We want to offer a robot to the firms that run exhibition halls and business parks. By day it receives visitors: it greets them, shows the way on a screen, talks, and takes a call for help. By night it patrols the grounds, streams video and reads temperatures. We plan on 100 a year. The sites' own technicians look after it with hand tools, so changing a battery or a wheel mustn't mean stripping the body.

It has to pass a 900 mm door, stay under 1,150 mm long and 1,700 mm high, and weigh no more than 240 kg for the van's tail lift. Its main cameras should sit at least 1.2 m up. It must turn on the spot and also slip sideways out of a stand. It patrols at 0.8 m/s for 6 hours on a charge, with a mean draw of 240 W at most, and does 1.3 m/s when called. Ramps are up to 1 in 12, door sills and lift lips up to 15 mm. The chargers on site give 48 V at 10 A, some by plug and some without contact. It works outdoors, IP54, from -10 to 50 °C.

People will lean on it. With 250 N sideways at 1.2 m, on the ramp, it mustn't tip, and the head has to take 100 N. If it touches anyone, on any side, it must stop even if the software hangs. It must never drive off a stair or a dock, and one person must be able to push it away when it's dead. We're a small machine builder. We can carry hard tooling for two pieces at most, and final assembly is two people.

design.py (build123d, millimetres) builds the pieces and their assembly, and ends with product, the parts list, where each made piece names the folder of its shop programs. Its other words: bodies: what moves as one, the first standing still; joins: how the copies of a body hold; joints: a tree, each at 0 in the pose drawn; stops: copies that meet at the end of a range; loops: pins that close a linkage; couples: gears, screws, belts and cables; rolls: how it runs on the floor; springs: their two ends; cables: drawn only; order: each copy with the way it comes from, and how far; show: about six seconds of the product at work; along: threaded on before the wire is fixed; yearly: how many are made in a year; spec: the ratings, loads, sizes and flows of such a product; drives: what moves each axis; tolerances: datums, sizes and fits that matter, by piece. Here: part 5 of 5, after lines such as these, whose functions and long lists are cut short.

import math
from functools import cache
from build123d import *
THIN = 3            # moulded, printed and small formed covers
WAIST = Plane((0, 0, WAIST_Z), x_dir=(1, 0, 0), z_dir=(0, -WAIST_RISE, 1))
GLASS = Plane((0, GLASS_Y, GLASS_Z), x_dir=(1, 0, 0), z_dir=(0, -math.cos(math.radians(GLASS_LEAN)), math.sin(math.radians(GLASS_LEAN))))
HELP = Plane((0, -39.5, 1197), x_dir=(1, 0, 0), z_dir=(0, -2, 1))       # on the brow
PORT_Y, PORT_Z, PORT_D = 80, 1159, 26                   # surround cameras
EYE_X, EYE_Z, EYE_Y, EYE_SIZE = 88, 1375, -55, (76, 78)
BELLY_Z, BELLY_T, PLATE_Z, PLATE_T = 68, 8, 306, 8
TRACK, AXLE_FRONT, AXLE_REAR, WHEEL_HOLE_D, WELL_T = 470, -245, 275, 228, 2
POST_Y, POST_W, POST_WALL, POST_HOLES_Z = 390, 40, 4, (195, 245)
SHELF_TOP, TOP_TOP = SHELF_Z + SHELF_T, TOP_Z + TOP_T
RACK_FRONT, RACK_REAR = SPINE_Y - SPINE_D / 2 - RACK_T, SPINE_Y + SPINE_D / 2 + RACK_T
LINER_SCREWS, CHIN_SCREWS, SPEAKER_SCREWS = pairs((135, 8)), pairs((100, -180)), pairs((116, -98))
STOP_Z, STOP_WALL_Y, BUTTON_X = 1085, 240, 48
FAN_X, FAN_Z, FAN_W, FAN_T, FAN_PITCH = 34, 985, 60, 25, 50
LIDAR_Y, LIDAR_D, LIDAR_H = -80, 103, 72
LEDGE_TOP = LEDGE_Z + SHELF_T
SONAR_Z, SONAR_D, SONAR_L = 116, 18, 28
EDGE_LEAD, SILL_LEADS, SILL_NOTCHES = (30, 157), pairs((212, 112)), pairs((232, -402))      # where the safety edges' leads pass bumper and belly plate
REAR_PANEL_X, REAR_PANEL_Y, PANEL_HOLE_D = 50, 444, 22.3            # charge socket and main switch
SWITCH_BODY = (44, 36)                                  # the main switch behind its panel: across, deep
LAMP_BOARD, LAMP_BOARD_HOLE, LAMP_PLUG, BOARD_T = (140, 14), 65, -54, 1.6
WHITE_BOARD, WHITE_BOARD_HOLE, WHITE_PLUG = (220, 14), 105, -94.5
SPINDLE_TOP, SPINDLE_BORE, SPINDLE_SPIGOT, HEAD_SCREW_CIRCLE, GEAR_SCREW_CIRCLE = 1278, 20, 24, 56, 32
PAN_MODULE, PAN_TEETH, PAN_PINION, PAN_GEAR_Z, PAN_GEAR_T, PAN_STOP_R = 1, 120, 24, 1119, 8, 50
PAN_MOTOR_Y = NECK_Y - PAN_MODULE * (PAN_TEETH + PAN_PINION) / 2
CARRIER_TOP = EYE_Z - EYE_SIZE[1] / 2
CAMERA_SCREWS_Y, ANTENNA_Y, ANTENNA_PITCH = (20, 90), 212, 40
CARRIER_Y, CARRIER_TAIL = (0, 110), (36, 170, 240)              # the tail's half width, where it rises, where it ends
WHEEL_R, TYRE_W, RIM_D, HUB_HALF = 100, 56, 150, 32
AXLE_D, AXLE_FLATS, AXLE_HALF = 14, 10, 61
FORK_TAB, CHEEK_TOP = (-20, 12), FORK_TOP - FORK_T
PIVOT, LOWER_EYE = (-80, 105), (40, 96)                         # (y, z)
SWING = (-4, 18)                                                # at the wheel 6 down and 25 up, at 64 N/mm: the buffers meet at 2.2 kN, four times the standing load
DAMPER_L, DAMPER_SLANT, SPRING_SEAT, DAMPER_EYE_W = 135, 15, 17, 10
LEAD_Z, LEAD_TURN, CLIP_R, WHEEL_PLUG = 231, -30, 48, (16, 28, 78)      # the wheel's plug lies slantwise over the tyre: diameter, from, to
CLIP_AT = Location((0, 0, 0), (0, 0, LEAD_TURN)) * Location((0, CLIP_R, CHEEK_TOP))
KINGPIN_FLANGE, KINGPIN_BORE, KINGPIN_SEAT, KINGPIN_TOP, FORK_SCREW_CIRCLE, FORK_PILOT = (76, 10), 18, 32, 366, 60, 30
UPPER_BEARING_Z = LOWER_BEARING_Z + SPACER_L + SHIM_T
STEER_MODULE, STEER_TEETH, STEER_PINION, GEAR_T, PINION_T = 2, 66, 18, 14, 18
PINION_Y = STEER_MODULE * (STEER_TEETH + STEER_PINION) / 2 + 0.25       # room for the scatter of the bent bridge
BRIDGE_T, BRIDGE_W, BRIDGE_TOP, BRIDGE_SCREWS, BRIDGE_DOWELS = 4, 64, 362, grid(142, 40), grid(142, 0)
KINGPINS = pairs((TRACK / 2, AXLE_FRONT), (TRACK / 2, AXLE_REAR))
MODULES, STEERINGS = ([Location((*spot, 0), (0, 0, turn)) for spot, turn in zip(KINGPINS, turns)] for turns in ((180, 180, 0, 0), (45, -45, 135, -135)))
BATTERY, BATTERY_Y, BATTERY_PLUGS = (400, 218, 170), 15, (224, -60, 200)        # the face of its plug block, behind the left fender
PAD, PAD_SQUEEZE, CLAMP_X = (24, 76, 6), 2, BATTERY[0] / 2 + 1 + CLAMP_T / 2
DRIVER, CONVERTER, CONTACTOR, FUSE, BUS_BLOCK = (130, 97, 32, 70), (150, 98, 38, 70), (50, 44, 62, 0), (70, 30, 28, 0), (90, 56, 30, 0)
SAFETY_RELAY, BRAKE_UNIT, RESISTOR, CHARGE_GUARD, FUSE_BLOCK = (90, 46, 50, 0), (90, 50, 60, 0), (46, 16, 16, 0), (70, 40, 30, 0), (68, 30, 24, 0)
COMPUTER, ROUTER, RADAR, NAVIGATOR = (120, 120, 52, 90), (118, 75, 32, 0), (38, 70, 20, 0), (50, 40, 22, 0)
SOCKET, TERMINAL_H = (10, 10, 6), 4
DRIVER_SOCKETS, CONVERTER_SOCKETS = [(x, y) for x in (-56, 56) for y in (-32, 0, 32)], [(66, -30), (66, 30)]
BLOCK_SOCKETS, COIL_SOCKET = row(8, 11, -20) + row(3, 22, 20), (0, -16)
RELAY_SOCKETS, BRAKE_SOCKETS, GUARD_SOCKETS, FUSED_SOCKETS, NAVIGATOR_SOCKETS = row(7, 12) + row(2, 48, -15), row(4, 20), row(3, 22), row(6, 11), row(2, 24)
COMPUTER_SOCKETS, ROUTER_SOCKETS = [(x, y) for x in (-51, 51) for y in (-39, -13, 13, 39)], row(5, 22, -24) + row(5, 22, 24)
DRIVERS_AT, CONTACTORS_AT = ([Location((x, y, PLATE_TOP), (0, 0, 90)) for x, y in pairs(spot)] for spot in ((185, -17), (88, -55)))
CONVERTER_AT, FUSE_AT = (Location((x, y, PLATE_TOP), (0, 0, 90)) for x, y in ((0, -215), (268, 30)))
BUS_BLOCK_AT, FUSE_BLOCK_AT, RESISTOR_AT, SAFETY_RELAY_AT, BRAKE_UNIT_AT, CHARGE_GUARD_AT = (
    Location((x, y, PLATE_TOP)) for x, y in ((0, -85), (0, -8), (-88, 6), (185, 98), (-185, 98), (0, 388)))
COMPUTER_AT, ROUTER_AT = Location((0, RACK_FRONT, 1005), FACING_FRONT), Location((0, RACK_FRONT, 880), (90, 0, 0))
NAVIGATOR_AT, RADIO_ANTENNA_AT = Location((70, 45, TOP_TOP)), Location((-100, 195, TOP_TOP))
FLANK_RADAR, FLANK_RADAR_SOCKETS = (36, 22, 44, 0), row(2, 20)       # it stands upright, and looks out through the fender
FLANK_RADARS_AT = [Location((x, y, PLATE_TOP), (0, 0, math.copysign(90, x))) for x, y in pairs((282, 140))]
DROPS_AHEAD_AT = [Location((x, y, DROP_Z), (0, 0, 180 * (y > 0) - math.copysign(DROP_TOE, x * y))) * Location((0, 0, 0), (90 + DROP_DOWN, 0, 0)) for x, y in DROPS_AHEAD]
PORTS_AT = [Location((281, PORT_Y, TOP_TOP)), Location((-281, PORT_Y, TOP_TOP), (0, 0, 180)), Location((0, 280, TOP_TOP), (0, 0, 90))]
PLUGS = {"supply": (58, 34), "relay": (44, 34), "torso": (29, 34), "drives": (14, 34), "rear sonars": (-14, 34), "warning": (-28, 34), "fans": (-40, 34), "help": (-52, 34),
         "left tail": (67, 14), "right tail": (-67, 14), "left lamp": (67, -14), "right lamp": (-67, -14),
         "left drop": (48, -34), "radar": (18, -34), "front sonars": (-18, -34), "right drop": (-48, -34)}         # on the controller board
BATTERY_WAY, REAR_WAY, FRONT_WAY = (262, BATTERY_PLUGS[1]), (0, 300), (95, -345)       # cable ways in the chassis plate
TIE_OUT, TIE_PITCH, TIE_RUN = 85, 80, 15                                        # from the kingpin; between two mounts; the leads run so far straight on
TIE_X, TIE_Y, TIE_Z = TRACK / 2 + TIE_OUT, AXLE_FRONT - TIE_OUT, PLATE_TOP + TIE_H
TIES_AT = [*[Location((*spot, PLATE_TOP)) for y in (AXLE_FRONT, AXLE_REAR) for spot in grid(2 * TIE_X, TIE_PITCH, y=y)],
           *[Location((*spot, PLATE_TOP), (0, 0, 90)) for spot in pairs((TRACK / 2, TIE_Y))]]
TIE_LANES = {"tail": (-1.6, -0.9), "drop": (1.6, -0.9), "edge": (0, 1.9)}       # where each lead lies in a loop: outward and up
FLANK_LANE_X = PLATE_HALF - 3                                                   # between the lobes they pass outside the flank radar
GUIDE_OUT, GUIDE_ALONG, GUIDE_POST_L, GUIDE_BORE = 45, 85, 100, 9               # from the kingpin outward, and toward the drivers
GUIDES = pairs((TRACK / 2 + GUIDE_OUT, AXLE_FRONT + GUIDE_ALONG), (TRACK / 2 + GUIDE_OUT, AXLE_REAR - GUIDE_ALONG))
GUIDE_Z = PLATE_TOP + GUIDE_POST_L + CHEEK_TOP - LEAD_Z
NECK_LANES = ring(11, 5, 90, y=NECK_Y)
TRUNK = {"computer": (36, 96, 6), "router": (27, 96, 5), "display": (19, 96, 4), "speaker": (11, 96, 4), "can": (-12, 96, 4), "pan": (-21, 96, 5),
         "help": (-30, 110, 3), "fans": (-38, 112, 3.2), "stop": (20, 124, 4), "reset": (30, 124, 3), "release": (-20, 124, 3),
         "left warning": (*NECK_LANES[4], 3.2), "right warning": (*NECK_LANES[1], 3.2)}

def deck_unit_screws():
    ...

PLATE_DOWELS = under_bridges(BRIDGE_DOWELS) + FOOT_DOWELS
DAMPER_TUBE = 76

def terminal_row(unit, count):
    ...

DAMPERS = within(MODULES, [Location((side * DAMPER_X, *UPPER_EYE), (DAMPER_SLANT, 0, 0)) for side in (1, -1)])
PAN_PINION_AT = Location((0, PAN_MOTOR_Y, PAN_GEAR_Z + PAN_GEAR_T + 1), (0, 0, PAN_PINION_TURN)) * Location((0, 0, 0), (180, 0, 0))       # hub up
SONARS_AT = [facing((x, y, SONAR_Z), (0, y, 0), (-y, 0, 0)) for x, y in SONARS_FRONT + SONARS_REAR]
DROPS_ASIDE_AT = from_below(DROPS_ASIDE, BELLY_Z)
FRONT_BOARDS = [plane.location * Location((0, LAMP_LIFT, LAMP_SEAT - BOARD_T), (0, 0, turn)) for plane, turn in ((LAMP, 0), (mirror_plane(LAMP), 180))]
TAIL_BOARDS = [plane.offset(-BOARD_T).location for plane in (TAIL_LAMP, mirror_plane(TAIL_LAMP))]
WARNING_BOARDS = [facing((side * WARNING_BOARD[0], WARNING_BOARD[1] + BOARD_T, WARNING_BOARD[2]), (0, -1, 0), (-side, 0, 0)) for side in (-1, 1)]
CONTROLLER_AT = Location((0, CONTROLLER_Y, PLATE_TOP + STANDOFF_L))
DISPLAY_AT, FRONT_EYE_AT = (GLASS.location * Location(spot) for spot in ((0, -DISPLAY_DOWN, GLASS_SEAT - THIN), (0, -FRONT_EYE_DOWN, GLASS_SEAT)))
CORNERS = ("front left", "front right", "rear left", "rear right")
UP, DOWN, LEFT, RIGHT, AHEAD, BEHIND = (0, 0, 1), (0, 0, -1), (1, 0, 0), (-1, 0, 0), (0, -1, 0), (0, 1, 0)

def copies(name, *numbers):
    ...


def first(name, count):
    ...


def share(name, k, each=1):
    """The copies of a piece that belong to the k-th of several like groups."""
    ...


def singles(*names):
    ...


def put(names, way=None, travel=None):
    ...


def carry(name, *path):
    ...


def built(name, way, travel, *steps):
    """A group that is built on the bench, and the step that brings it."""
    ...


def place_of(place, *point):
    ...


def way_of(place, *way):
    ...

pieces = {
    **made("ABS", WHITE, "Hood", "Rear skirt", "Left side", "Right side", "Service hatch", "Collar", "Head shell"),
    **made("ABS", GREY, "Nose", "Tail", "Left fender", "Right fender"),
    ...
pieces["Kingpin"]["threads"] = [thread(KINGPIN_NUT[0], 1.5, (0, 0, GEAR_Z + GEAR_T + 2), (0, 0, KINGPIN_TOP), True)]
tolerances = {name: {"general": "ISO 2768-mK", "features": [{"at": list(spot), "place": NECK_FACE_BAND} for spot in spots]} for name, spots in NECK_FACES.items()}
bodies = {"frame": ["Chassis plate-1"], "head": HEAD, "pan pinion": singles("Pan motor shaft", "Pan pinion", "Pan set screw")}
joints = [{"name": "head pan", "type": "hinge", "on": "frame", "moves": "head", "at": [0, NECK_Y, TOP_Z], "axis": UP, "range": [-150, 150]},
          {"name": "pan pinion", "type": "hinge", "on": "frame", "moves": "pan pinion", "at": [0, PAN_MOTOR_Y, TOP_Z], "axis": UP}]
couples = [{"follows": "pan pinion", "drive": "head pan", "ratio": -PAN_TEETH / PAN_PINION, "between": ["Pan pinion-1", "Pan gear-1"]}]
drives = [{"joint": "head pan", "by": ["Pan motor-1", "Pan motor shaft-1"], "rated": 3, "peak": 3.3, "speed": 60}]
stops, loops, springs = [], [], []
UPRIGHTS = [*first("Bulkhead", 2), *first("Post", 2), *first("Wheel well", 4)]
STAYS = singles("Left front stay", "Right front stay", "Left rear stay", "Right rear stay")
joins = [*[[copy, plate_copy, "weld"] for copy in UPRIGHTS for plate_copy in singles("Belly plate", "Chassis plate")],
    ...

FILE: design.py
         *[[f"{a}-1", f"{b}-1", "glue"] for a, b in (
             ("Front safety edge", "Front bumper"), ("Rear safety edge", "Rear bumper"), ("Left nose rib", "Nose"), ("Right nose rib", "Nose"),
             ("Left tail rib", "Tail"), ("Right tail rib", "Tail"), ("Left tail lens", "Tail"), ("Right tail lens", "Tail"),
             ("Left lamp lens", "Left lamp housing"), ("Right lamp lens", "Right lamp housing"), ("Left lower block", "Left side"), ("Left upper block", "Left side"),
             ("Right lower block", "Right side"), ("Right upper block", "Right side"), ("Lower hatch block", "Service hatch"), ("Upper hatch block", "Service hatch"),
             ("Glass tape", "Screen surround"), ("Cover glass", "Glass tape"), ("Left warning lens", "Face bezel"), ("Right warning lens", "Face bezel"), ("Face window", "Face bezel"),
             ("Tail stay", "Tail"), ("Vent mesh", "Service hatch"), ("Sound mesh", "Slot ceiling"), ("Cable comb", "Lidar shelf"), ("Front dam", "Hood"), ("Rear dam", "Rear skirt"),
             ("Left rain strip", "Rear skirt"), ("Right rain strip", "Rear skirt"), ("Left gutter seal", "Left fender"), ("Right gutter seal", "Right fender"),
             ("Head saddle", "Head shell"), ("Collar", "Slot floor"), ("Left slot wall", "Slot floor"), ("Right slot wall", "Slot floor"),
             ("Left slot wall", "Slot ceiling"), ("Right slot wall", "Slot ceiling"), ("Front camera", "Camera sleeve"), ("Camera sleeve", "Screen surround"),
             ("Left safety edge", "Belly plate"), ("Right safety edge", "Belly plate"), ("Outlet mesh", "Belly plate"), ("Fan duct", "Service hatch"), ("Lidar seal", "Slot floor"),
             ("Brow seal", "Screen surround"), ("Left screen seal", "Screen surround"), ("Right screen seal", "Screen surround"), ("Deck seal", "Torso deck"))],
         *[[copy, "Screen surround-1", "glue"] for copy in first("Screen bracket", 2) + first("Screen post", 2) + first("Display rail", 2)],
         *[[copy, "Left fender-1" if k % 2 else "Right fender-1", "glue"] for k, copy in enumerate(first("Fender rib", 4) + STAYS, 1)],
         *[[f"Drop sensor-{k}", copy, "glue"] for k, copy in enumerate(singles(*["Front bumper"] * 2, *["Rear bumper"] * 2, *["Belly plate"] * 4), 1)],
         *[[f"Port seal-{k}", copy, "glue"] for k, copy in enumerate(singles("Left side", "Right side", "Service hatch"), 1)],
         *[[f"Ultrasonic sensor-{k}", "Front bumper-1" if k < 5 else "Rear bumper-1", "glue"] for k in range(1, 9)],
         *[[f"Screen insert-{k}", f"Screen post-{k}", "press"] for k in (1, 2)],
         *[[f"Bumper insert-{k}", "Front bumper-1" if k < 3 else "Rear bumper-1", "press"] for k in range(1, 5)],
         *[[f"Clamp nut-{k}", f"Battery clamp-{(k + 1) // 2}", "press"] for k in range(1, 5)],
         *[[copy, "Face window-1", "glue"] for copy in first("Eye seal", 2)], *[[copy, "Face bezel-1", "glue"] for copy in first("Bezel arm", 2)],
         *[[f"Fender magnet-{k}", *other] for k, copy in enumerate(first("Fender rib", 4) + STAYS, 1) for other in ((copy, "glue"), ("Chassis plate-1", "magnet"))],
         *[[copy, "Chassis plate-1", "press"] for copy in ["Rear way trim-1", *first("Small way trim", 3), *first("Chassis dowel", len(PLATE_DOWELS))]],
         *[[copy, "Neck housing-1", "press"] for copy in first("Neck bearing outer ring", 2)],
         *[[copy, "Neck spindle-1", "press"] for copy in first("Neck bearing inner ring", 2)],
         *[[f"Battery pad-{k}", f"Battery clamp-{k}", "glue"] for k in (1, 2)], *[[f"Battery felt-{k}", f"Bulkhead-{k}", "glue"] for k in (1, 2)],
         *[[copy, "Chassis plate-1", "glue"] for copy in first("Tie mount", len(TIES_AT))],
         ["Lidar pin-1", "Lidar shelf-1", "press"]]
RIBS = [*singles("Left nose rib", "Right nose rib", "Left tail rib", "Right tail rib"), *first("Fender rib", 4)]
joins += [[f"Rib insert-{k}", copy, "press"] for k, copy in enumerate(RIBS + RIBS[:4], 1)] + [[f"Rib washer-{k}", copy, "glue"] for k, copy in enumerate(RIBS[:4], 1)]

order = [put("Belly plate-1"), put(UPRIGHTS, UP, 20), put("Chassis plate-1", UP, 20), put(first("Chassis dowel", len(PLATE_DOWELS)), UP, 20)]

for k, (corner, module, steering) in enumerate(zip(CORNERS, MODULES, STEERINGS)):
    own = lambda name, each=1: share(name, k, each)
    one = lambda name: own(name)[0]
    across = way_of(module, 1, 0, 0)
    outward = (across, [-v for v in across])
    fork, arm, wheel, pinion = (f"{corner} {name}" for name in ("fork", "swing arm", "wheel", "pinion"))
    bodies[fork] = [*map(one, ("Kingpin", "Cone spacer", "Bearing shim", "Bearing spacer", "Kingpin key", "Steering gear", "Kingpin nut", "Fork crown", "Cable clip", "Wheel plug")), *own("Fork screw", 4),
                    *[copy for name in ("Fork cheek", "Kingpin bearing inner ring", "Steering stop screw", "Pivot bush", "Cable bush", "Upper damper screw") for copy in own(name, 2)]]
    bodies[arm] = [one("Hub motor stator"), *[copy for name in ("Swing arm", "Pivot screw", "Lower damper screw", "Damper boss", "Axle nut") for copy in own(name, 2)]]
    bodies[wheel] = [one("Hub motor rotor"), one("Tyre")]
    bodies[pinion] = [*map(one, ("Steering servo shaft", "Steering pinion", "Pinion washer", "Pinion screw"))]
    joints += [{"name": f"{corner} steering", "type": "hinge", "on": "frame", "moves": fork, "at": place_of(module, 0, 0, UPPER_BEARING_Z), "axis": UP, "range": [-90, 90]},
               {"name": pinion, "type": "hinge", "on": "frame", "moves": pinion, "at": place_of(steering, 0, PINION_Y, BRIDGE_TOP), "axis": UP},
               {"name": f"{corner} suspension", "type": "hinge", "on": fork, "moves": arm, "at": place_of(module, 0, *PIVOT), "axis": across, "range": list(SWING)},
               {"name": wheel, "type": "hinge", "on": arm, "moves": wheel, "at": place_of(module, 0, 0, WHEEL_R), "axis": LEFT}]
    couples.append({"follows": pinion, "drive": f"{corner} steering", "ratio": -STEER_TEETH / STEER_PINION, "between": [one("Steering pinion"), one("Steering gear")]})
    drives += [{"joint": f"{corner} steering", "by": [one("Steering servo"), one("Steering servo shaft")], "rated": 16, "peak": 45, "speed": 90},
               {"joint": wheel, "by": [one("Hub motor stator"), one("Hub motor rotor")], "rated": 15, "peak": 35, "speed": 860, "brake": True}]
    for j in (0, 1):
        damper, name = DAMPERS[2 * k + j], f"{corner} damper {j + 1}"
        tube, piston, coil = (own(part, 2)[j] for part in ("Damper body", "Damper rod", "Damper spring"))
        bodies[name], bodies[name + " rod"] = [tube, coil], [piston]
        joints += [{"name": name + " tilt", "type": "hinge", "on": fork, "moves": name, "at": place_of(damper, 0, 0, 0), "axis": across},
                   {"name": name + " stroke", "type": "slide", "on": name, "moves": name + " rod", "at": place_of(damper, 0, 0, -DAMPER_TUBE), "axis": way_of(damper, 0, 0, 1)}]
        loops.append({"between": [name + " rod", arm], "at": place_of(damper, 0, 0, -DAMPER_L), "axis": across})
        springs.append({"copy": coil, "from": [name, place_of(damper, 0, 0, -SPRING_SEAT)], "to": [name + " rod", place_of(damper, 0, 0, SPRING_SEAT - DAMPER_L)]})
        stops += [{"joint": f"{corner} suspension", "at": end, "between": [piston, tube]} for end in SWING]
        joins += [[own("Kingpin bearing outer ring", 2)[j], one("Kingpin housing"), "press"], [own("Kingpin bearing inner ring", 2)[j], one("Kingpin"), "press"],
                  [own("Fork cheek", 2)[j], one("Fork crown"), "weld"], [own("Damper boss", 2)[j], own("Swing arm", 2)[j], "weld"], [own("Pivot bush", 2)[j], own("Fork cheek", 2)[j], "press"],
                  [own("Cable bush", 2)[j], one("Kingpin"), "press"], [own("Kingpin seal", 2)[j], one("Kingpin housing"), "press"]]
    joins.append([one("Wheel plug"), one("Cable clip"), "clamp"])
    bearings = list(zip(own("Kingpin bearing outer ring", 2), own("Kingpin bearing inner ring", 2)))
    both = lambda name, travel, turn=1: [put(copy, [turn * v for v in way], travel) for copy, way in zip(own(name, 2), outward)]
    order += built(f"{corner} module", DOWN, 380,
                   put(one("Fork crown")), put(own("Fork cheek", 2), DOWN, 20), *both("Pivot bush", 12, -1), put(one("Kingpin"), UP, 20), put(own("Fork screw", 4), DOWN, 30),
                   put([own("Cable bush", 2)[0], one("Cable clip")], DOWN, 20), put(one("Wheel plug"), way_of(module * CLIP_AT, 0, 1, 0), 60),
                   *[step for j in (0, 1) for step in built(f"{corner} arm {j + 1}", DOWN, 60, put(own("Swing arm", 2)[j]), put(own("Damper boss", 2)[j], outward[j], 20))],
                   *both("Pivot screw", 30),
                   *[put([own(part, 2)[j] for part in ("Damper body", "Damper rod", "Damper spring")], outward[j], 40) for j in (0, 1)],
                   *both("Upper damper screw", 30), *both("Lower damper screw", 40),
                   *built(f"{corner} wheel set", DOWN, 150, put([*map(one, ("Hub motor stator", "Hub motor rotor", "Tyre"))]), *both("Axle nut", 20)),
                   *built(f"{corner} housing", UP, 110, put(one("Kingpin housing")), put(list(bearings[0]), DOWN, 30), put(one("Cone spacer"), UP, 45), put(one("Bearing shim"), UP, 45),
                          put(list(bearings[1]), UP, 30), put(own("Kingpin seal", 2)[0], DOWN, 20), put(own("Kingpin seal", 2)[1], UP, 20)),
                   put(one("Bearing spacer"), UP, 50))
    order += [put(own("Housing screw", 4), UP, 30), put(one("Kingpin key"), way_of(steering, 1, 0, 0), 20),
              *built(f"{corner} gear", UP, 40, put(one("Steering gear")), put(own("Steering stop screw", 2), UP, 20)), put(one("Kingpin nut"), UP, 30), put(own("Cable bush", 2)[1], UP, 20),
              *built(f"{corner} steering drive", UP, 60, put(one("Motor bridge")), put([one("Steering servo"), one("Steering servo shaft")], UP, 40), put(own("Servo screw", 4), DOWN, 50),
                     put(one("Steering pinion"), DOWN, 40), put(one("Pinion washer"), DOWN, 20), put(one("Pinion screw"), DOWN, 20)),
              put(own("Bridge screw", 4), UP, 60)]

ON_DECK = len(deck_unit_screws())
GLASS_WAY, WAIST_WAY, HELP_WAY = tuple(GLASS.z_dir), tuple(WAIST.z_dir), tuple(HELP.z_dir)
UNDER_GLASS = tuple(-GLASS.z_dir)


def rib_steps(*numbers):
    """The inserts and rubber washers of the ribs in nose or tail."""
    return [put(copies("Rib insert", *numbers), DOWN, 12), put(copies("Rib insert", *[k + len(RIBS) for k in numbers]), UP, 12), put(copies("Rib washer", *numbers), UP, 12)]

def fender_steps(side, outward, inward, *numbers):
    later = [k + 4 for k in numbers]
    return built(f"{side.lower()} fender", outward, 170, put(f"{side} fender-1"), put(copies("Fender rib", *numbers) + singles(f"{side} front stay", f"{side} rear stay", f"{side} gutter seal"), inward, 130),
                 put(copies("Rib insert", *later), DOWN, 12), put(copies("Fender magnet", *numbers, *later), inward, 20))


def drop_steps(*numbers):
    return [put(f"Drop sensor-{k}", way_of(DROPS_AHEAD_AT[k - 1], 0, 0, 1), 40) for k in numbers]


def clamp_steps(number, side):
    name = f"battery clamp {number}"
    return [{"group": name, "steps": [put(f"Battery clamp-{number}"), put(f"Battery pad-{number}", DOWN, 20), put(share("Clamp nut", number - 1, 2), UP, 20)]},
            carry("@" + name, (0, 0, PAD_SQUEEZE + 1), (side * 220, 0, 0))]


def lamp_steps(board, place, pair, rise=50):
    behind = way_of(place, 0, 0, -1)
    return [carry(board, [3 * v for v in behind], (0, 0, rise)), put(share("Lamp screw", pair, 2), behind, 14)]


# The last steps are the ways in for service: the left fender opens on the battery, its plugs and the main fuse, the hatch and a side on the torso's electrics, collar and hood on the drives.
order += [
    put(["Rear way trim-1", *first("Small way trim", 3), *first("Tie mount", len(TIES_AT))], UP, 20), put("Outlet mesh-1", UP, 20), put("Battery felt-1", BEHIND, 20), put("Battery felt-2", AHEAD, 20),
    put([*first("Wheel driver", 2), *first("Contactor", 2), *first("Flank radar", 2),
         *singles("Converter", "Main fuse", "Distribution block", "Fuse block", "Precharge resistor", "Charge guard", "Safety relay", "Brake release unit")], UP, 80),
    put(first("Unit screw", ON_DECK), UP, 80), put(copies("Drop sensor", 5, 6, 7, 8), DOWN, 35), put("Left safety edge-1", LEFT, 160), put("Right safety edge-1", RIGHT, 160),
    put("Radar-1", AHEAD, 60), put(copies("Unit screw", ON_DECK + 1, ON_DECK + 2), AHEAD, 60),
    put("Charge receiver-1", BEHIND, 60), put(copies("Unit screw", ON_DECK + 3, ON_DECK + 4), BEHIND, 80),
    put(first("Standoff", 6), UP, 20), put("Controller board-1", UP, 30), put(first("Board screw", 6), UP, 20),
    put(first("Guide spacer", len(GUIDES)), UP, 20), put(first("Cable guide", len(GUIDES)), UP, 20),

    *built("spine", UP, 200, put("Spine foot-1"), put(first("Spine tube", 2), UP, 20), put("Waist plate-1", UP, 620), put("Lidar shelf-1", UP, 500),
           put("Speaker shelf-1", AHEAD, 80), put("Front rack-1", AHEAD, 30), put("Rear rack-1", BEHIND, 30), put("Top plate-1", UP, 20)),
    put(first("Spine screw", 4), UP, 500),
    carry("Cable comb-1", (0, 0, 10), (0, 140, 0)), put("Pan stop screw-2", DOWN, 20),
    *built("neck", UP, 30, put("Neck housing-1"), put(["Neck bearing outer ring-1", "Neck bearing inner ring-1"], DOWN, 15),
           put(["Neck bearing outer ring-2", "Neck bearing inner ring-2"], UP, 15), put("Neck spindle-1", UP, 90)),
    put(first("Neck housing screw", 4), DOWN, 25), put(singles("Pan motor", "Pan motor shaft"), UP, 50), put(first("Pan motor screw", 4), DOWN, 20),
    put("Pan pinion-1", DOWN, 25), put("Pan set screw-1", way_of(PAN_PINION_AT, 1, 0, 0), 15),
    {"group": "pan gear", "steps": [put("Pan gear-1"), put("Pan stop screw-1", UP, 20)]}, carry("@pan gear", (0, 0, -12), (0, 220, 0)), put(first("Pan gear screw", 4), DOWN, 34),
    put("Lidar pin-1", UP, 15), put("Lidar-1", UP, 30), put("Lidar screw-1", DOWN, 20),
    put(singles("Edge computer", "Router"), AHEAD, 80), put(first("Rack screw", 6), AHEAD, 80), put(first("Fan", 2), BEHIND, 40), put(first("Fan screw", 8), BEHIND, 40),
    put([*first("Surround camera", 3), *singles("Satellite receiver", "Radio antenna")], UP, 40),
    put(first("Surround camera screw", 6) + first("Antenna screw", 2), DOWN, 20), put(copies("Rack screw", 7, 8), UP, 40),
    *built("buttons", BEHIND, 60, put("Button bracket-1"), put(singles("Emergency stop button", "Reset button", "Brake release button"), BEHIND, 60), put(copies("Panel nut", 2, 3, 4), AHEAD, 50)),
    put(first("Button bracket screw", 4), BEHIND, 20),

    *built("front bumper", AHEAD, 100, put("Front bumper-1"), put(first("Bumper insert", 2), DOWN, 12), put(first("Ultrasonic sensor", 4), AHEAD, 40), *drop_steps(1, 2),
           put("Front safety edge-1", AHEAD, 60)),
    *built("rear bumper", BEHIND, 100, put("Rear bumper-1"), put(copies("Bumper insert", 3, 4), DOWN, 12), put([*copies("Ultrasonic sensor", 5, 6, 7, 8), "Charge socket-1"], BEHIND, 60),
           *drop_steps(3, 4), put(["Main switch-1", "Panel nut-5"], AHEAD, 60), put(["Panel nut-6", "Rear safety edge-1"], BEHIND, 60)),
    put(first("Bumper screw", 4), DOWN, 25),
    *built("nose", AHEAD, 460, put("Nose-1"), put(RIBS[:2], BEHIND, 120), *rib_steps(1, 2)),
    *built("tail", BEHIND, 160, put("Tail-1"), put([*RIBS[2:4], "Tail stay-1"], AHEAD, 120), *rib_steps(3, 4), put(singles("Left tail lens", "Right tail lens"), AHEAD, 130),
           *lamp_steps("Red lamp board-1", TAIL_BOARDS[0], 2), *lamp_steps("Red lamp board-2", TAIL_BOARDS[1], 3)),
    put(first("Lower rib screw", 4), DOWN, 25), put(first("Upper rib screw", 4), UP, 30), put("Light band-1", UP, 60),
    *built("left lamp", UP, 60, put("Left lamp housing-1"), put("Left lamp lens-1", way_of(FRONT_BOARDS[0], 0, 0, 1), 40), *lamp_steps("White lamp board-1", FRONT_BOARDS[0], 0, -50)),
    *built("right lamp", UP, 60, put("Right lamp housing-1"), put("Right lamp lens-1", way_of(FRONT_BOARDS[1], 0, 0, 1), 40), *lamp_steps("White lamp board-2", FRONT_BOARDS[1], 1, -50)),
    put(first("Band screw", 6), UP, 30),

    put(singles("Speaker and microphone unit", "Chin strip"), UP, 70), put(first("Shelf screw", 4), UP, 40),
    {"group": "screen", "steps": [put("Screen surround-1"), put(["Camera sleeve-1", *first("Display rail", 2), *first("Screen bracket", 2), *first("Screen post", 2)], UNDER_GLASS, 100),
                                  put(singles("Display", "Front camera", "Brow seal", "Left screen seal", "Right screen seal"), UNDER_GLASS, 100),
                                  put(first("Screen insert", 2), DOWN, 12), put(first("Display screw", 4), UNDER_GLASS, 20),
                                  put("Glass tape-1", GLASS_WAY, 40), put("Cover glass-1", GLASS_WAY, 40)]},
    carry("@screen", (0, 0, 24), (0, -280, 0)), put(first("Screen screw", 2), UP, 20), put(copies("Screen screw", 3, 4), DOWN, 20),
    put(first("Deck spacer", 4), UP, 110),
    *built("deck", UP, 100, put("Torso deck-1"), put("Deck seal-1", DOWN, 30), put("Help button-1", HELP_WAY, 50), put("Panel nut-1", [-v for v in HELP_WAY], 30)),
    put(first("Deck screw", 4), UP, 50),

    put("Neck boss-1", UP, 50),
    *built("head shell", UP, 40, put("Head shell-1"), put("Head saddle-1", AHEAD, 260), put(["Red lamp board-3", "Blue lamp board-1"], AHEAD, 60), put(copies("Lamp screw", 9, 10, 11, 12), AHEAD, 60)),
    put(first("Head sleeve", 4), UP, 170),
    {"group": "cameras", "steps": [put("Camera carrier-1"), put([*singles("Infrared camera", "Infrared lens"), *first("Infrared lamp", 4)], UP, 30),
                                   put(singles("HD camera", "HD lens"), UP, 30), put("Satellite antenna-1", UP, 30), put(first("Carrier screw", 6), DOWN, 20)]},
    carry("@cameras", (0, 0, 2), (0, -340, 0)), put(first("Head screw", 4), UP, 160),
    *built("bezel", AHEAD, 180, put("Face bezel-1"), put(first("Bezel arm", 2), DOWN, 20), put("Left warning lens-1", AHEAD, 50), put("Right warning lens-1", AHEAD, 50),
           *built("window", AHEAD, 50, put("Face window-1"), put(first("Eye seal", 2), BEHIND, 30))),
    put(first("Roof spacer", 2), UP, 30), put(first("Bezel screw", 2), DOWN, 15), put("Head cover-1", BEHIND, 340), put(first("Head cover screw", 2), UP, 20),

    {"group": "rear skirt", "steps": [put("Rear skirt-1"), put("Rear dam-1", UP, 20), put(singles("Left rain strip", "Right rain strip"), DOWN, 30)]}, carry("@rear skirt", (0, 0, 55), (0, 560, 0)),
    {"group": "hood", "steps": [put("Hood-1"), put("Front dam-1", UP, 20)]}, carry("@hood", (0, 0, 55), (0, -600, 0)),
    put(first("Skirt washer", 7), WAIST_WAY, 15), put(first("Skirt screw", 7), WAIST_WAY, 20),
    {"group": "collar and slot", "steps": [put("Collar-1"), put("Slot floor-1", UP, 20), put(singles("Left slot wall", "Right slot wall"), UP, 50), put("Slot ceiling-1", UP, 70),
                                           put("Sound mesh-1", UP, 50), put("Lidar seal-1", BEHIND, 100)]},
    put("@collar and slot", AHEAD, 330), put(first("Slot wall screw", 2), UP, 20),
    *built("left side", LEFT, 200, put("Left side-1"), put([*singles("Left lower block", "Left upper block"), "Port seal-1"], RIGHT, 160)),
    *built("right side", RIGHT, 200, put("Right side-1"), put([*singles("Right lower block", "Right upper block"), "Port seal-2"], LEFT, 160)),
    put(first("Side screw", 4), BEHIND, 160),
    *built("hatch", BEHIND, 180, put("Service hatch-1"), put([*singles("Lower hatch block", "Upper hatch block", "Vent mesh", "Fan duct"), "Port seal-3"], AHEAD, 120)),
    put(first("Hatch screw", 4), BEHIND, 140),

    put("Battery-1", LEFT, 600), *clamp_steps(1, 1), *clamp_steps(2, -1),
    put(first("Clamp screw", 4), DOWN, 25),
    *fender_steps("Left", LEFT, RIGHT, 1, 3), *fender_steps("Right", RIGHT, LEFT, 2, 4), put(copies("Lower rib screw", 5, 6, 7, 8), DOWN, 25),
]

# ---------------------------------------------------------------- cables, all
# 48 V, 60 A, battery: main fuse, main switch, distribution block; the minus lead goes straight to the block.
#     Socket and receiver charge through the guard's fuses and diodes into a 15 A outlet of the block: their leads are dead unless a charger feeds them.
#     Below 5 degrees the battery leads the charger's current to its heater first.
# 48 V drives, 60 A, two contactors in series: fused in the block for two wheel drivers (30 A each), four steering servos (7 A each) and the pan motor (2 A); these leads
#     carry the drives' CAN too. The first contactor charges the drives through the resistor, with 1 A at most; the second bridges it a second later.
#     A wheel driver feeds the two hub motors of its side, each through one torsion lead for phases, encoder and brake. Its plug passes the kingpin's bore,
#     and it twists over 0.5 m or more, from the fork's clip through its guide to the driver: under 180 degrees a metre at full lock.
# 12 V, 20 A, converter and fuse block: edge computer (7.5 A), router (5 A), controller board (3 A), display and speaker unit (2 A each).
#     Edge computer: HDMI to the display; USB to speaker unit, front camera and satellite receiver, which feeds its antenna.
#     Router, 26 W by PoE: lidar, three surround cameras, HD camera and infrared camera; and its radio antenna. Three leads and two pairs twist in the neck's spindle.
#     Controller board: switched outputs for the lamp boards and both fans; RS485 for the ultrasonic and drop sensors and the flank radars; CAN for radar, drives, battery and
#     computer; the help button's input; supply, state and run signal of the safety relay.
# Stop circuit: the stop button and the four safety edges open the safety relay. By a lead to each wheel driver it takes both STO channels away and breaks the brake coils'
#     own supply (48 V, 0.8 A a driver, two contacts in series, a varistor across each coil), so the brakes bite in 50 ms (relay 15, brake 35), whatever bus and firmware do.
#     It also drops both contactors, and all nine drives lose power.
#     A driver lifts its brakes with the full voltage for 0.3 s, and then holds them off with half of it.
#     It closes again only on the reset button, and only if both mirror contacts have closed.
#     Lidar, radar and ultrasonic sensors slow the robot to 0.1 m/s near an obstacle, from which it stops in 9 of an arch's 12 (2 to switch, 5 in 50 ms, 2 to brake downhill).
#     The flanks and corners are bare above the sill strips. A radar behind each fender watches them at the covers' widest height, and the robot stops short
#     of whatever stands within 300 of the way that it crabs or turns.
#     If it is faster than they allow, or a drop sensor loses the ground, the controller takes the run signal away, which drops the contactors too.
# Brake release: while its button is held, the unit lifts all four brakes from its own buffer, past the relay's contacts, with the drives dead or the battery flat, and one person can push the robot.
BEND_R = 3.5            # diameters
PLUS, MINUS, MOTOR, SIGNAL, DATA, SAFETY = "#b3201c rubber", "black rubber", "#d9741c rubber", "#55585c rubber", "#2a5fa8 rubber", "#d8b51e rubber"
_ = None


def lead(d, finish, *way):
    """Straight legs and round bends. A _ keeps the coordinate of the corner before; a body's name holds for the corners after it."""
    body, corners, through = "frame", [], []
    for item in way:
        if isinstance(item, str):
            body = item
        else:
            corners.append((body, Vector(*[tuple(corners[-1][1])[k] if v is None else v for k, v in enumerate(item)])))
    legs = [(b - a).normalized() for (_, a), (_, b) in zip(corners, corners[1:])]
    for (body, corner), before, after in zip(corners, legs[:1] + legs, legs + legs[-1:]):
        half, radius = math.radians(before.get_angle(after)) / 2, BEND_R * d
        points = [(corner, after)]
        if half > 0.01:
            crown = corner + (after - before).normalized() * radius * (1 / math.cos(half) - 1), (before + after).normalized()
            points = [(corner - before * radius * math.tan(half), before), *[crown] * (half > 0.3), (corner + after * radius * math.tan(half), after)]
        through += [[body, [round(v, 2) for v in point], [round(v, 4) for v in heading]] for point, heading in points]
    return {"d": d, "finish": finish, "through": through}


def twin(*way):
    """A red and a black core, side by side."""
    cores, across = ([], []), Vector(1, 0, 0)
    for body, point, heading in lead(3, SIGNAL, *way)["through"]:
        across = (across - Vector(heading) * across.dot(Vector(heading))).normalized()
        for through, side in zip(cores, (1, -1)):
            through.append([body, [round(v, 2) for v in Vector(point) + across * 0.8 * side], heading])
    return [{"d": 1.5, "finish": finish, "through": through} for finish, through in zip((PLUS, MINUS), cores)]


def over(z, start, *way):
    """Up from a socket, along at the height z, and down into another."""
    return [start, (_, _, z), *[(x, y, z) for x, y, *_ in way], way[-1]]


def into(place, spot, run, way=1):
    """The last leg into a spot of a placed piece, along its z."""
    return [place_of(place, *spot[:2], spot[2] + way * run), place_of(place, *spot)]


def sockets_of(place, unit, spots, high=SOCKET[2]):
    return [place_of(place, x, y, unit[2] + high) for x, y in spots]


def from_front(y, socket):
    """Into a socket on the front rack."""
    return [(socket[0], y, socket[2]), socket]


def plug(name, aside=0):
    return place_of(CONTROLLER_AT, PLUGS[name][0] + aside, PLUGS[name][1], BOARD_T)


def lamp_plug(place, run=16, x=LAMP_PLUG):
    return into(place, (x, 0, 0), run, -1)


def sensor_tail(place, side, run=14):
    """Into the back of an ultrasonic or drop sensor, where one lead arrives and the next leaves."""
    return into(place, (2 * side, 0, -SONAR_L), run, -1)


def to_button(name, x, length):
    """Up a lane from behind the spine, and into the back of a button on the button bracket."""
    return [(LANES[name][0], _, _), (*LANES[name], _), (_, _, STOP_Z), (x, 172, _), (_, STOP_WALL_Y - length, _)]


def up_the_spine(start, z, name):
    """From the controller over all that stands on the chassis plate, to a lane between the spine's tubes."""
    x, y = LANES[name]
    return [start, (_, _, z - 70), (_, -230, z), (x, y - 70, _), (_, y, _)]


def past_gear(side, name, y):
    """Rearward through the two tie mounts beside the steering gear of the axle at y."""
    out, up = TIE_LANES[name]
    return [(side * (TIE_X + out), y + way * (TIE_PITCH / 2 + TIE_RUN) - out, TIE_Z + up) for way in (-1, 1)]


def round_front_gear(side, name):
    """Outward through the tie mount ahead of a front steering gear, and on past its side."""
    out, up = TIE_LANES[name]
    return [*[(side * (x - 2 * TIE_RUN + out), TIE_Y - out, TIE_Z + up) for x in (TRACK / 2, TIE_X)], *past_gear(side, name, AXLE_FRONT)]


def along_flank(side, name, y):
    """Along the chassis plate's edge, from behind the front lobe to y."""
    out, up = TIE_LANES[name]
    return [(side * (FLANK_LANE_X + out), end, TIE_Z + up) for end in (-140, y)]


def up_the_neck(k):
    x, y = NECK_LANES[k]
    return [(x, y, PAN_GEAR_Z + 10), "head", (x, y, SPINDLE_TOP)]


fuse, bus, resistor, *contactors = (sockets_of(place, case, terminal_row(case, count), TERMINAL_H)
                                    for place, case, count in ((FUSE_AT, FUSE, 2), (BUS_BLOCK_AT, BUS_BLOCK, 4), (RESISTOR_AT, RESISTOR, 2), *[(at, CONTACTOR, 2) for at in CONTACTORS_AT]))
outlets, converter, fused = sockets_of(BUS_BLOCK_AT, BUS_BLOCK, BLOCK_SOCKETS), sockets_of(CONVERTER_AT, CONVERTER, CONVERTER_SOCKETS), sockets_of(FUSE_BLOCK_AT, FUSE_BLOCK, FUSED_SOCKETS)
relay, release, guard = sockets_of(SAFETY_RELAY_AT, SAFETY_RELAY, RELAY_SOCKETS), sockets_of(BRAKE_UNIT_AT, BRAKE_UNIT, BRAKE_SOCKETS), sockets_of(CHARGE_GUARD_AT, CHARGE_GUARD, GUARD_SOCKETS)
computer, router, navigator = sockets_of(COMPUTER_AT, COMPUTER, COMPUTER_SOCKETS), sockets_of(ROUTER_AT, ROUTER, ROUTER_SOCKETS), sockets_of(NAVIGATOR_AT, NAVIGATOR, NAVIGATOR_SOCKETS)
drivers, coils = [sockets_of(place, DRIVER, DRIVER_SOCKETS) for place in DRIVERS_AT], [sockets_of(place, CONTACTOR, [COIL_SOCKET])[0] for place in CONTACTORS_AT]
battery = [(BATTERY_PLUGS[0], BATTERY_PLUGS[1] + y, BATTERY_PLUGS[2]) for y in (16, 0, -16)]         # plus, minus, CAN
front_chain, rear_chain = (sorted(SONARS_AT[4 * end:][:4] + DROPS_AHEAD_AT[2 * end:][:2], key=lambda place: place.position.X, reverse=bool(end)) for end in (0, 1))
SWITCH_BACK, EDGE_Y, SILL_Y, ARCH_LEG_Y = REAR_PANEL_Y - THIN - SWITCH_BODY[1], (-476, 466), -430, -447
LANES = {name: lane[:2] for name, lane in TRUNK.items()}

cables = [
    # 48 V
    lead(7, PLUS, battery[0], *over(385, (fuse[0][0], _, _), fuse[0])),
    lead(7, MINUS, battery[1], *over(432, (258, _, _), (120, -86), bus[1])),
    lead(4, SIGNAL, battery[2], *over(378, (262, _, _), drivers[0][0])),
    lead(7, PLUS, fuse[1], (_, _, 420), (52, 15, _), (_, 200, _), (10 - REAR_PANEL_X, 310, _), (_, _, SONAR_Z), (_, SWITCH_BACK, _)),
    lead(7, PLUS, bus[2], (_, _, 390), (42, -55, _), (_, 180, _), (-10 - REAR_PANEL_X, 285, _), (_, _, SONAR_Z), (_, SWITCH_BACK, _)),
    lead(7, PLUS, *over(410, bus[3], contactors[0][0])),
    lead(7, PLUS, *over(410, contactors[0][1], contactors[1][1])),
    lead(7, PLUS, *over(410, contactors[1][0], bus[0])),
    lead(2, PLUS, *over(378, resistor[1], (-72, -20), (_, contactors[1][1][1], 378))[:-1], (contactors[1][1][0] + 5, _, _)),
    lead(2, PLUS, *over(378, resistor[0], (-104, -20), (_, contactors[1][0][1], 378))[:-1], (contactors[1][0][0] - 5, _, _)),
    lead(6, MINUS, (REAR_PANEL_X, REAR_PANEL_Y - 24, SONAR_Z), (_, 380, _), *over(378, (guard[1][0], 335, _), guard[1])),
    lead(6, MINUS, (40, POST_Y + POST_W / 2, 250), *over(378, (_, 338, _), guard[2])),
    lead(6, MINUS, *over(376, guard[0], (-22, 200), (-42, 30), (-42, -30), outlets[9])),
    lead(6, MINUS, *over(384, outlets[4], converter[0])),
    # 12 V and the controller's leads in the base
    lead(6, PLUS, *over(396, converter[1], (-56, -120), (-56, -50), fused[0])),
    lead(5, PLUS, *over(422, fused[1], (-64, -50), (-64, -220), plug("supply"))),
    lead(4, SIGNAL, *over(372, plug("drives"), (-15, -200), outlets[3])),
    lead(4, SIGNAL, *over(392, plug("relay"), (70, -200), (122, -100), (122, 40), relay[2])),
    lead(3, SIGNAL, plug("radar"), (_, _, 348), (FRONT_WAY[0] - 8, -362, _), (_, _, 270), (60, -420, 220), (RADAR[1] / 2, _, _)),
    # Stop circuit; each coil's lead carries its mirror contact
    lead(4, SAFETY, *over(403, relay[1], (112, 40), coils[0])),
    lead(4, SAFETY, *over(435, relay[0], (110, 50), (-72, 30), coils[1])),
    lead(4, SAFETY, *over(386, relay[8], drivers[0][3])),           # both STO channels and the brakes' supply
    lead(4, SAFETY, *over(397, relay[7], (110, 71), (-110, 71), drivers[1][3])),
    lead(4, SAFETY, relay[3], (_, _, 462), (125, 152, _), *to_button("stop", 0, 46)),
    lead(3, SAFETY, relay[4], (_, _, 455), (125, 160, _), *to_button("reset", BUTTON_X, 34)),
    lead(3, SAFETY, relay[6], (_, _, 388), (FLANK_LANE_X, 70, _), *along_flank(1, "edge", 70)[::-1], *round_front_gear(1, "edge")[:0:-1], (FRONT_WAY[0] + 6, _, _),
         (_, _, 230), (EDGE_LEAD[0] + 20, -410, EDGE_LEAD[1]), (EDGE_LEAD[0], -445, _), (_, EDGE_Y[0], _)),
    lead(3, SAFETY, relay[5], (_, _, 388), (60, 200, _), (_, 320, _), (_, _, EDGE_LEAD[1]), (EDGE_LEAD[0], 410, _), (_, EDGE_Y[1], _)),
    # Brake release
    lead(4, MINUS, *over(444, outlets[8], (-120, 40), release[3])),
    lead(4, MOTOR, *over(410, release[0], drivers[1][5])),
    lead(4, MOTOR, *over(410, release[2], (-125, 62), (100, 62), drivers[0][5])),
    lead(3, SIGNAL, release[1], (_, _, 462), (-125, 152, _), *to_button("release", -BUTTON_X, 34)),
    # Ultrasonic and drop sensors, each chain from one end
    lead(3, SIGNAL, plug("front sonars"), (_, _, 348), (8 - FRONT_WAY[0], -362, _), (_, _, 200), *sensor_tail(front_chain[0], -1, 34)),
    lead(3, SIGNAL, plug("rear sonars"), (_, _, 400), (-56, -200, 452), (_, 200, _), (_, 335, _), (_, _, 200), (-100, 385, 150), *sensor_tail(rear_chain[-1], 1, 26)),
    *[lead(3, SIGNAL, *sensor_tail(a, 1)[::-1], *sensor_tail(b, -1)) for chain in (front_chain, rear_chain[:3], rear_chain[3:]) for a, b in zip(chain, chain[1:])],
    lead(3, SIGNAL, *sensor_tail(rear_chain[2], 1)[::-1], (80, 418, 146), (-80, _, _), *sensor_tail(rear_chain[3], -1)),
    # Up the spine
    lead(6, PLUS, fused[5], (_, _, 470), (*LANES["computer"], _), (_, _, 812), (computer[0][0], -10, _), *from_front(-10, computer[0])),
    lead(5, PLUS, fused[4], (_, _, 470), (*LANES["router"], _), (_, _, 812), (_, 16, _), *from_front(16, router[3])),
    lead(4, PLUS, fused[3], (_, _, 470), (*LANES["display"], _), (_, _, 808), (_, -40, _), (40, -30, 985), *into(DISPLAY_AT, (40, -50, -16), 24, -1)),
    lead(4, PLUS, fused[2], (_, _, 470), (*LANES["speaker"], _), (_, _, LEDGE_TOP + 10), (_, SPEAKER_SCREWS[0][1] + 32, _)),
    lead(4, SIGNAL, *up_the_spine(plug("torso"), 490, "can"), (_, _, 806), (_, -10, _), *from_front(-10, computer[2])),
    *twin(*up_the_spine(plug("fans"), 492, "fans"), (_, _, FAN_Z), (_, RACK_REAR, _)),
    *twin((4 - FAN_X, RACK_REAR, FAN_Z), (_, RACK_REAR - 11, _), (FAN_X - 4, _, _), (_, RACK_REAR, _)),
    lead(3, SIGNAL, *up_the_spine(plug("help"), 500, "help"), (_, _, 1095), (_, 0, _), (-20, _, 1150), *into(HELP.location, (0, 0, -28), 14, -1)),
    lead(5, MINUS, outlets[10], (_, _, 482), (LANES["pan"][0], -30, _), (*LANES["pan"], _), (_, _, 800), (-58, _, 860), (_, _, 1098), (_, -4, _), (_, _, TOP_TOP + 71), (0, 12, _), (_, PAN_MOTOR_Y - 21, _)),
    # Torso
    lead(4, DATA, *from_front(0, computer[1])[::-1], *from_front(0, router[7])),
    lead(4, SIGNAL, (computer[3][0], SPEAKER_SCREWS[0][1] + 32, LEDGE_TOP + 15), (_, -10, _), *from_front(-10, computer[3])),
    lead(5, SIGNAL, *into(DISPLAY_AT, (computer[5][0], 0, -16), 20, -1)[::-1], *from_front(-2, computer[5])),
    lead(3, SIGNAL, *into(FRONT_EYE_AT, (0, 0, -24), 10, -1)[::-1], *from_front(-4, computer[6])),
    lead(3, SIGNAL, navigator[0], (_, _, 1185), (_, 2, _), (_, _, 1100), *from_front(2, computer[4])),
    lead(5, DATA, (0, LIDAR_Y + LIDAR_D / 2, SHELF_TOP + 7), (_, 10, _), *from_front(10, router[2])),
    lead(4, DATA, place_of(PORTS_AT[0], -56, 0, PORT_Z - TOP_TOP), (170, _, _), (_, _, 1100), (120, 20, router[9][2]), *from_front(20, router[9])),
    lead(4, DATA, place_of(PORTS_AT[1], -56, 0, PORT_Z - TOP_TOP), (-170, _, _), (_, _, 1100), (-120, 20, router[5][2]), *from_front(20, router[5])),
    lead(4, DATA, place_of(PORTS_AT[2], -56, 0, PORT_Z - TOP_TOP), (_, 204, _), (110, _, _), (150, 125, _), (_, _, 1090), (110, 8, 925), *from_front(8, router[8])),
    lead(4, MINUS, place_of(RADIO_ANTENNA_AT, -27, 0, 6), (-150, _, _), (_, 125, _), (_, _, 1090), (-110, 8, 925), *from_front(8, router[6])),
    # Through the neck
    lead(4, DATA, *from_front(20, router[1])[::-1], (_, _, 815), (NECK_LANES[3][0], 70, _), (*NECK_LANES[3], _), *up_the_neck(3), (_, _, EYE_Z), (EYE_X - 20, 150, _), (_, CARRIER_Y[1], _)),
    lead(4, DATA, *from_front(20, router[0])[::-1], (_, _, 822), (NECK_LANES[2][0], 70, _), (*NECK_LANES[2], _), *up_the_neck(2), (_, _, EYE_Z), (20 - EYE_X, 150, _), (_, CARRIER_Y[1], _)),
    lead(3, SIGNAL, navigator[1], (_, _, 1185), (_, 2, _), (_, _, 1102), (55, 60, _), (_, NECK_LANES[0][1], _), (*NECK_LANES[0], _), *up_the_neck(0), (_, _, CARRIER_TOP + 6), (_, ANTENNA_Y - 27, _)),
]
for side, name, k in ((1, "left", 0), (-1, "right", 1)):
    lane, lamp = 4 if side > 0 else 1, lamp_plug(FRONT_BOARDS[k], 14, WHITE_PLUG)
    radar = sockets_of(FLANK_RADARS_AT[k], FLANK_RADAR, FLANK_RADAR_SOCKETS)[::side]
    front_drop, rear_drop = (sensor_tail(place, side)[1] for place in DROPS_ASIDE_AT[k::2])
    cables += [
        lead(7, MINUS, *over(378, outlets[7 if side > 0 else 0], drivers[k][2 if side > 0 else 0])),
        *twin(plug(f"{name} lamp"), (_, _, 345), (*lamp_plug(FRONT_BOARDS[k], 60, WHITE_PLUG)[0][:2], _), *lamp),
        *twin(plug(f"{name} tail"), (_, _, 360), (side * 150, -320, TIE_Z), *round_front_gear(side, "tail"), *along_flank(side, "tail", 175),
              *past_gear(side, "tail", AXLE_REAR), (side * 308, 370, 360), *lamp_plug(TAIL_BOARDS[k], 24)),
        lead(3, SIGNAL, plug(f"{name} drop"), (_, _, 353), (side * 130, -385, _), *round_front_gear(side, "drop"), (*front_drop[:2], _), front_drop),
        lead(3, SIGNAL, *over(378, sensor_tail(DROPS_ASIDE_AT[k], -side)[1], radar[0])),
        lead(3, SIGNAL, radar[1], (_, _, 378), (side * FLANK_LANE_X, 170, _), *past_gear(side, "drop", AXLE_REAR), (*rear_drop[:2], _), rear_drop),
        lead(3, SAFETY, (SILL_NOTCHES[k][0], SILL_Y, BELLY_Z + 3), (*SILL_NOTCHES[k], _), (SILL_LEADS[k][0], _, SILL_LEADS[k][1]), (_, ARCH_LEG_Y, _)),        # in series with the front edge
        *twin(*up_the_spine(plug("warning", 2 * side), 500, f"{name} warning"), *up_the_neck(lane), (_, _, 1318), (side * 150, _, _), (side * 165, 0, 1390), (side * 201, -10, 1420),
             (side * 205, _, 1473), (lamp_plug(WARNING_BOARDS[1 - k])[0][0], 4, _), *lamp_plug(WARNING_BOARDS[1 - k], 14)[1:])]
    for rear, way in enumerate((1, -1)):
        corner, module, steering, (x, y) = (each[2 * rear + k] for each in (CORNERS, MODULES, STEERINGS, KINGPINS))
        at = lambda *spot: place_of(module, *spot)
        along_plug = lambda r: place_of(module * CLIP_AT, 0, r - CLIP_R, LEAD_Z - CHEEK_TOP)
        socket = drivers[k][1 + 3 * rear]
        arch = [(x, y, KINGPIN_TOP), (_, _, GUIDE_Z), (x + side * GUIDE_OUT, y + way * GUIDE_OUT, _), (_, y + way * (GUIDE_ALONG + 20), _), (_, socket[1] - way * 30, 400)]
        cables += [
            lead(7, MOTOR, f"{corner} swing arm", at(AXLE_HALF - 20, 0, WHEEL_R), at(92, 0, WHEEL_R), f"{corner} fork", along_plug(WHEEL_PLUG[2] + 41), along_plug(WHEEL_PLUG[2])),
            lead(7, MOTOR, f"{corner} fork", along_plug(WHEEL_PLUG[1]), along_plug(0), "frame", *arch, (*socket[:2], _), socket),
            lead(6, MINUS, outlets[(6 - rear) if side > 0 else (1 + rear)], (_, _, BRIDGE_TOP + 107 - 6 * rear), *[(side * 135, 40, _), (side * 128, 130, 472)] * rear,
                 place_of(steering, 0, PINION_Y + 62, BRIDGE_TOP + 107), place_of(steering, 0, PINION_Y + 36, BRIDGE_TOP + 107))]

CRAB, WHEEL_NAMES = {f"{corner} steering": 80 for corner in CORNERS}, [f"{corner} wheel" for corner in CORNERS]
SPIN = math.degrees(math.atan2(AXLE_REAR - AXLE_FRONT, TRACK))          # all four axles point at the middle: it turns on the spot

product = {
    "name": "Outdoor patrol and reception robot with four steered wheels",
    "yearly": 100,
    "pieces": pieces,
    "tolerances": tolerances,
    "bodies": bodies,
    "joins": joins,
    "joints": joints,
    "couples": couples,
    "loops": loops,
    "springs": springs,
    "stops": stops,
    "drives": drives,
    "rolls": {"along": AHEAD, "wheels": [[name, f"Tyre-{k}"] for k, name in enumerate(WHEEL_NAMES, 1)]},
    "cables": cables,
    "order": order,
    "show": [{"light": True, "seconds": 0.3},
             {"move": {"roll": 500, "head pan": 60}, "seconds": 1.6},
             {"move": {"head pan": -100, **CRAB}, "seconds": 1.6},
             {"move": {"head pan": 60, **{f"{corner} steering": way * SPIN for corner, way in zip(CORNERS, (-1, 1, 1, -1))}}, "seconds": 1.4},
             {"move": {"head pan": 0, **dict.fromkeys(CRAB, 0)}, "seconds": 1},
             {"move": {"roll": 0}, "seconds": 1.2}],
    "spec": {"size": [800, 1000, 1500], "grams": 200000, "volts": 48, "watts": 240, "run_hours": 6, "ip": 54, "use": "outdoor", "celsius": [-10, 50]},
}
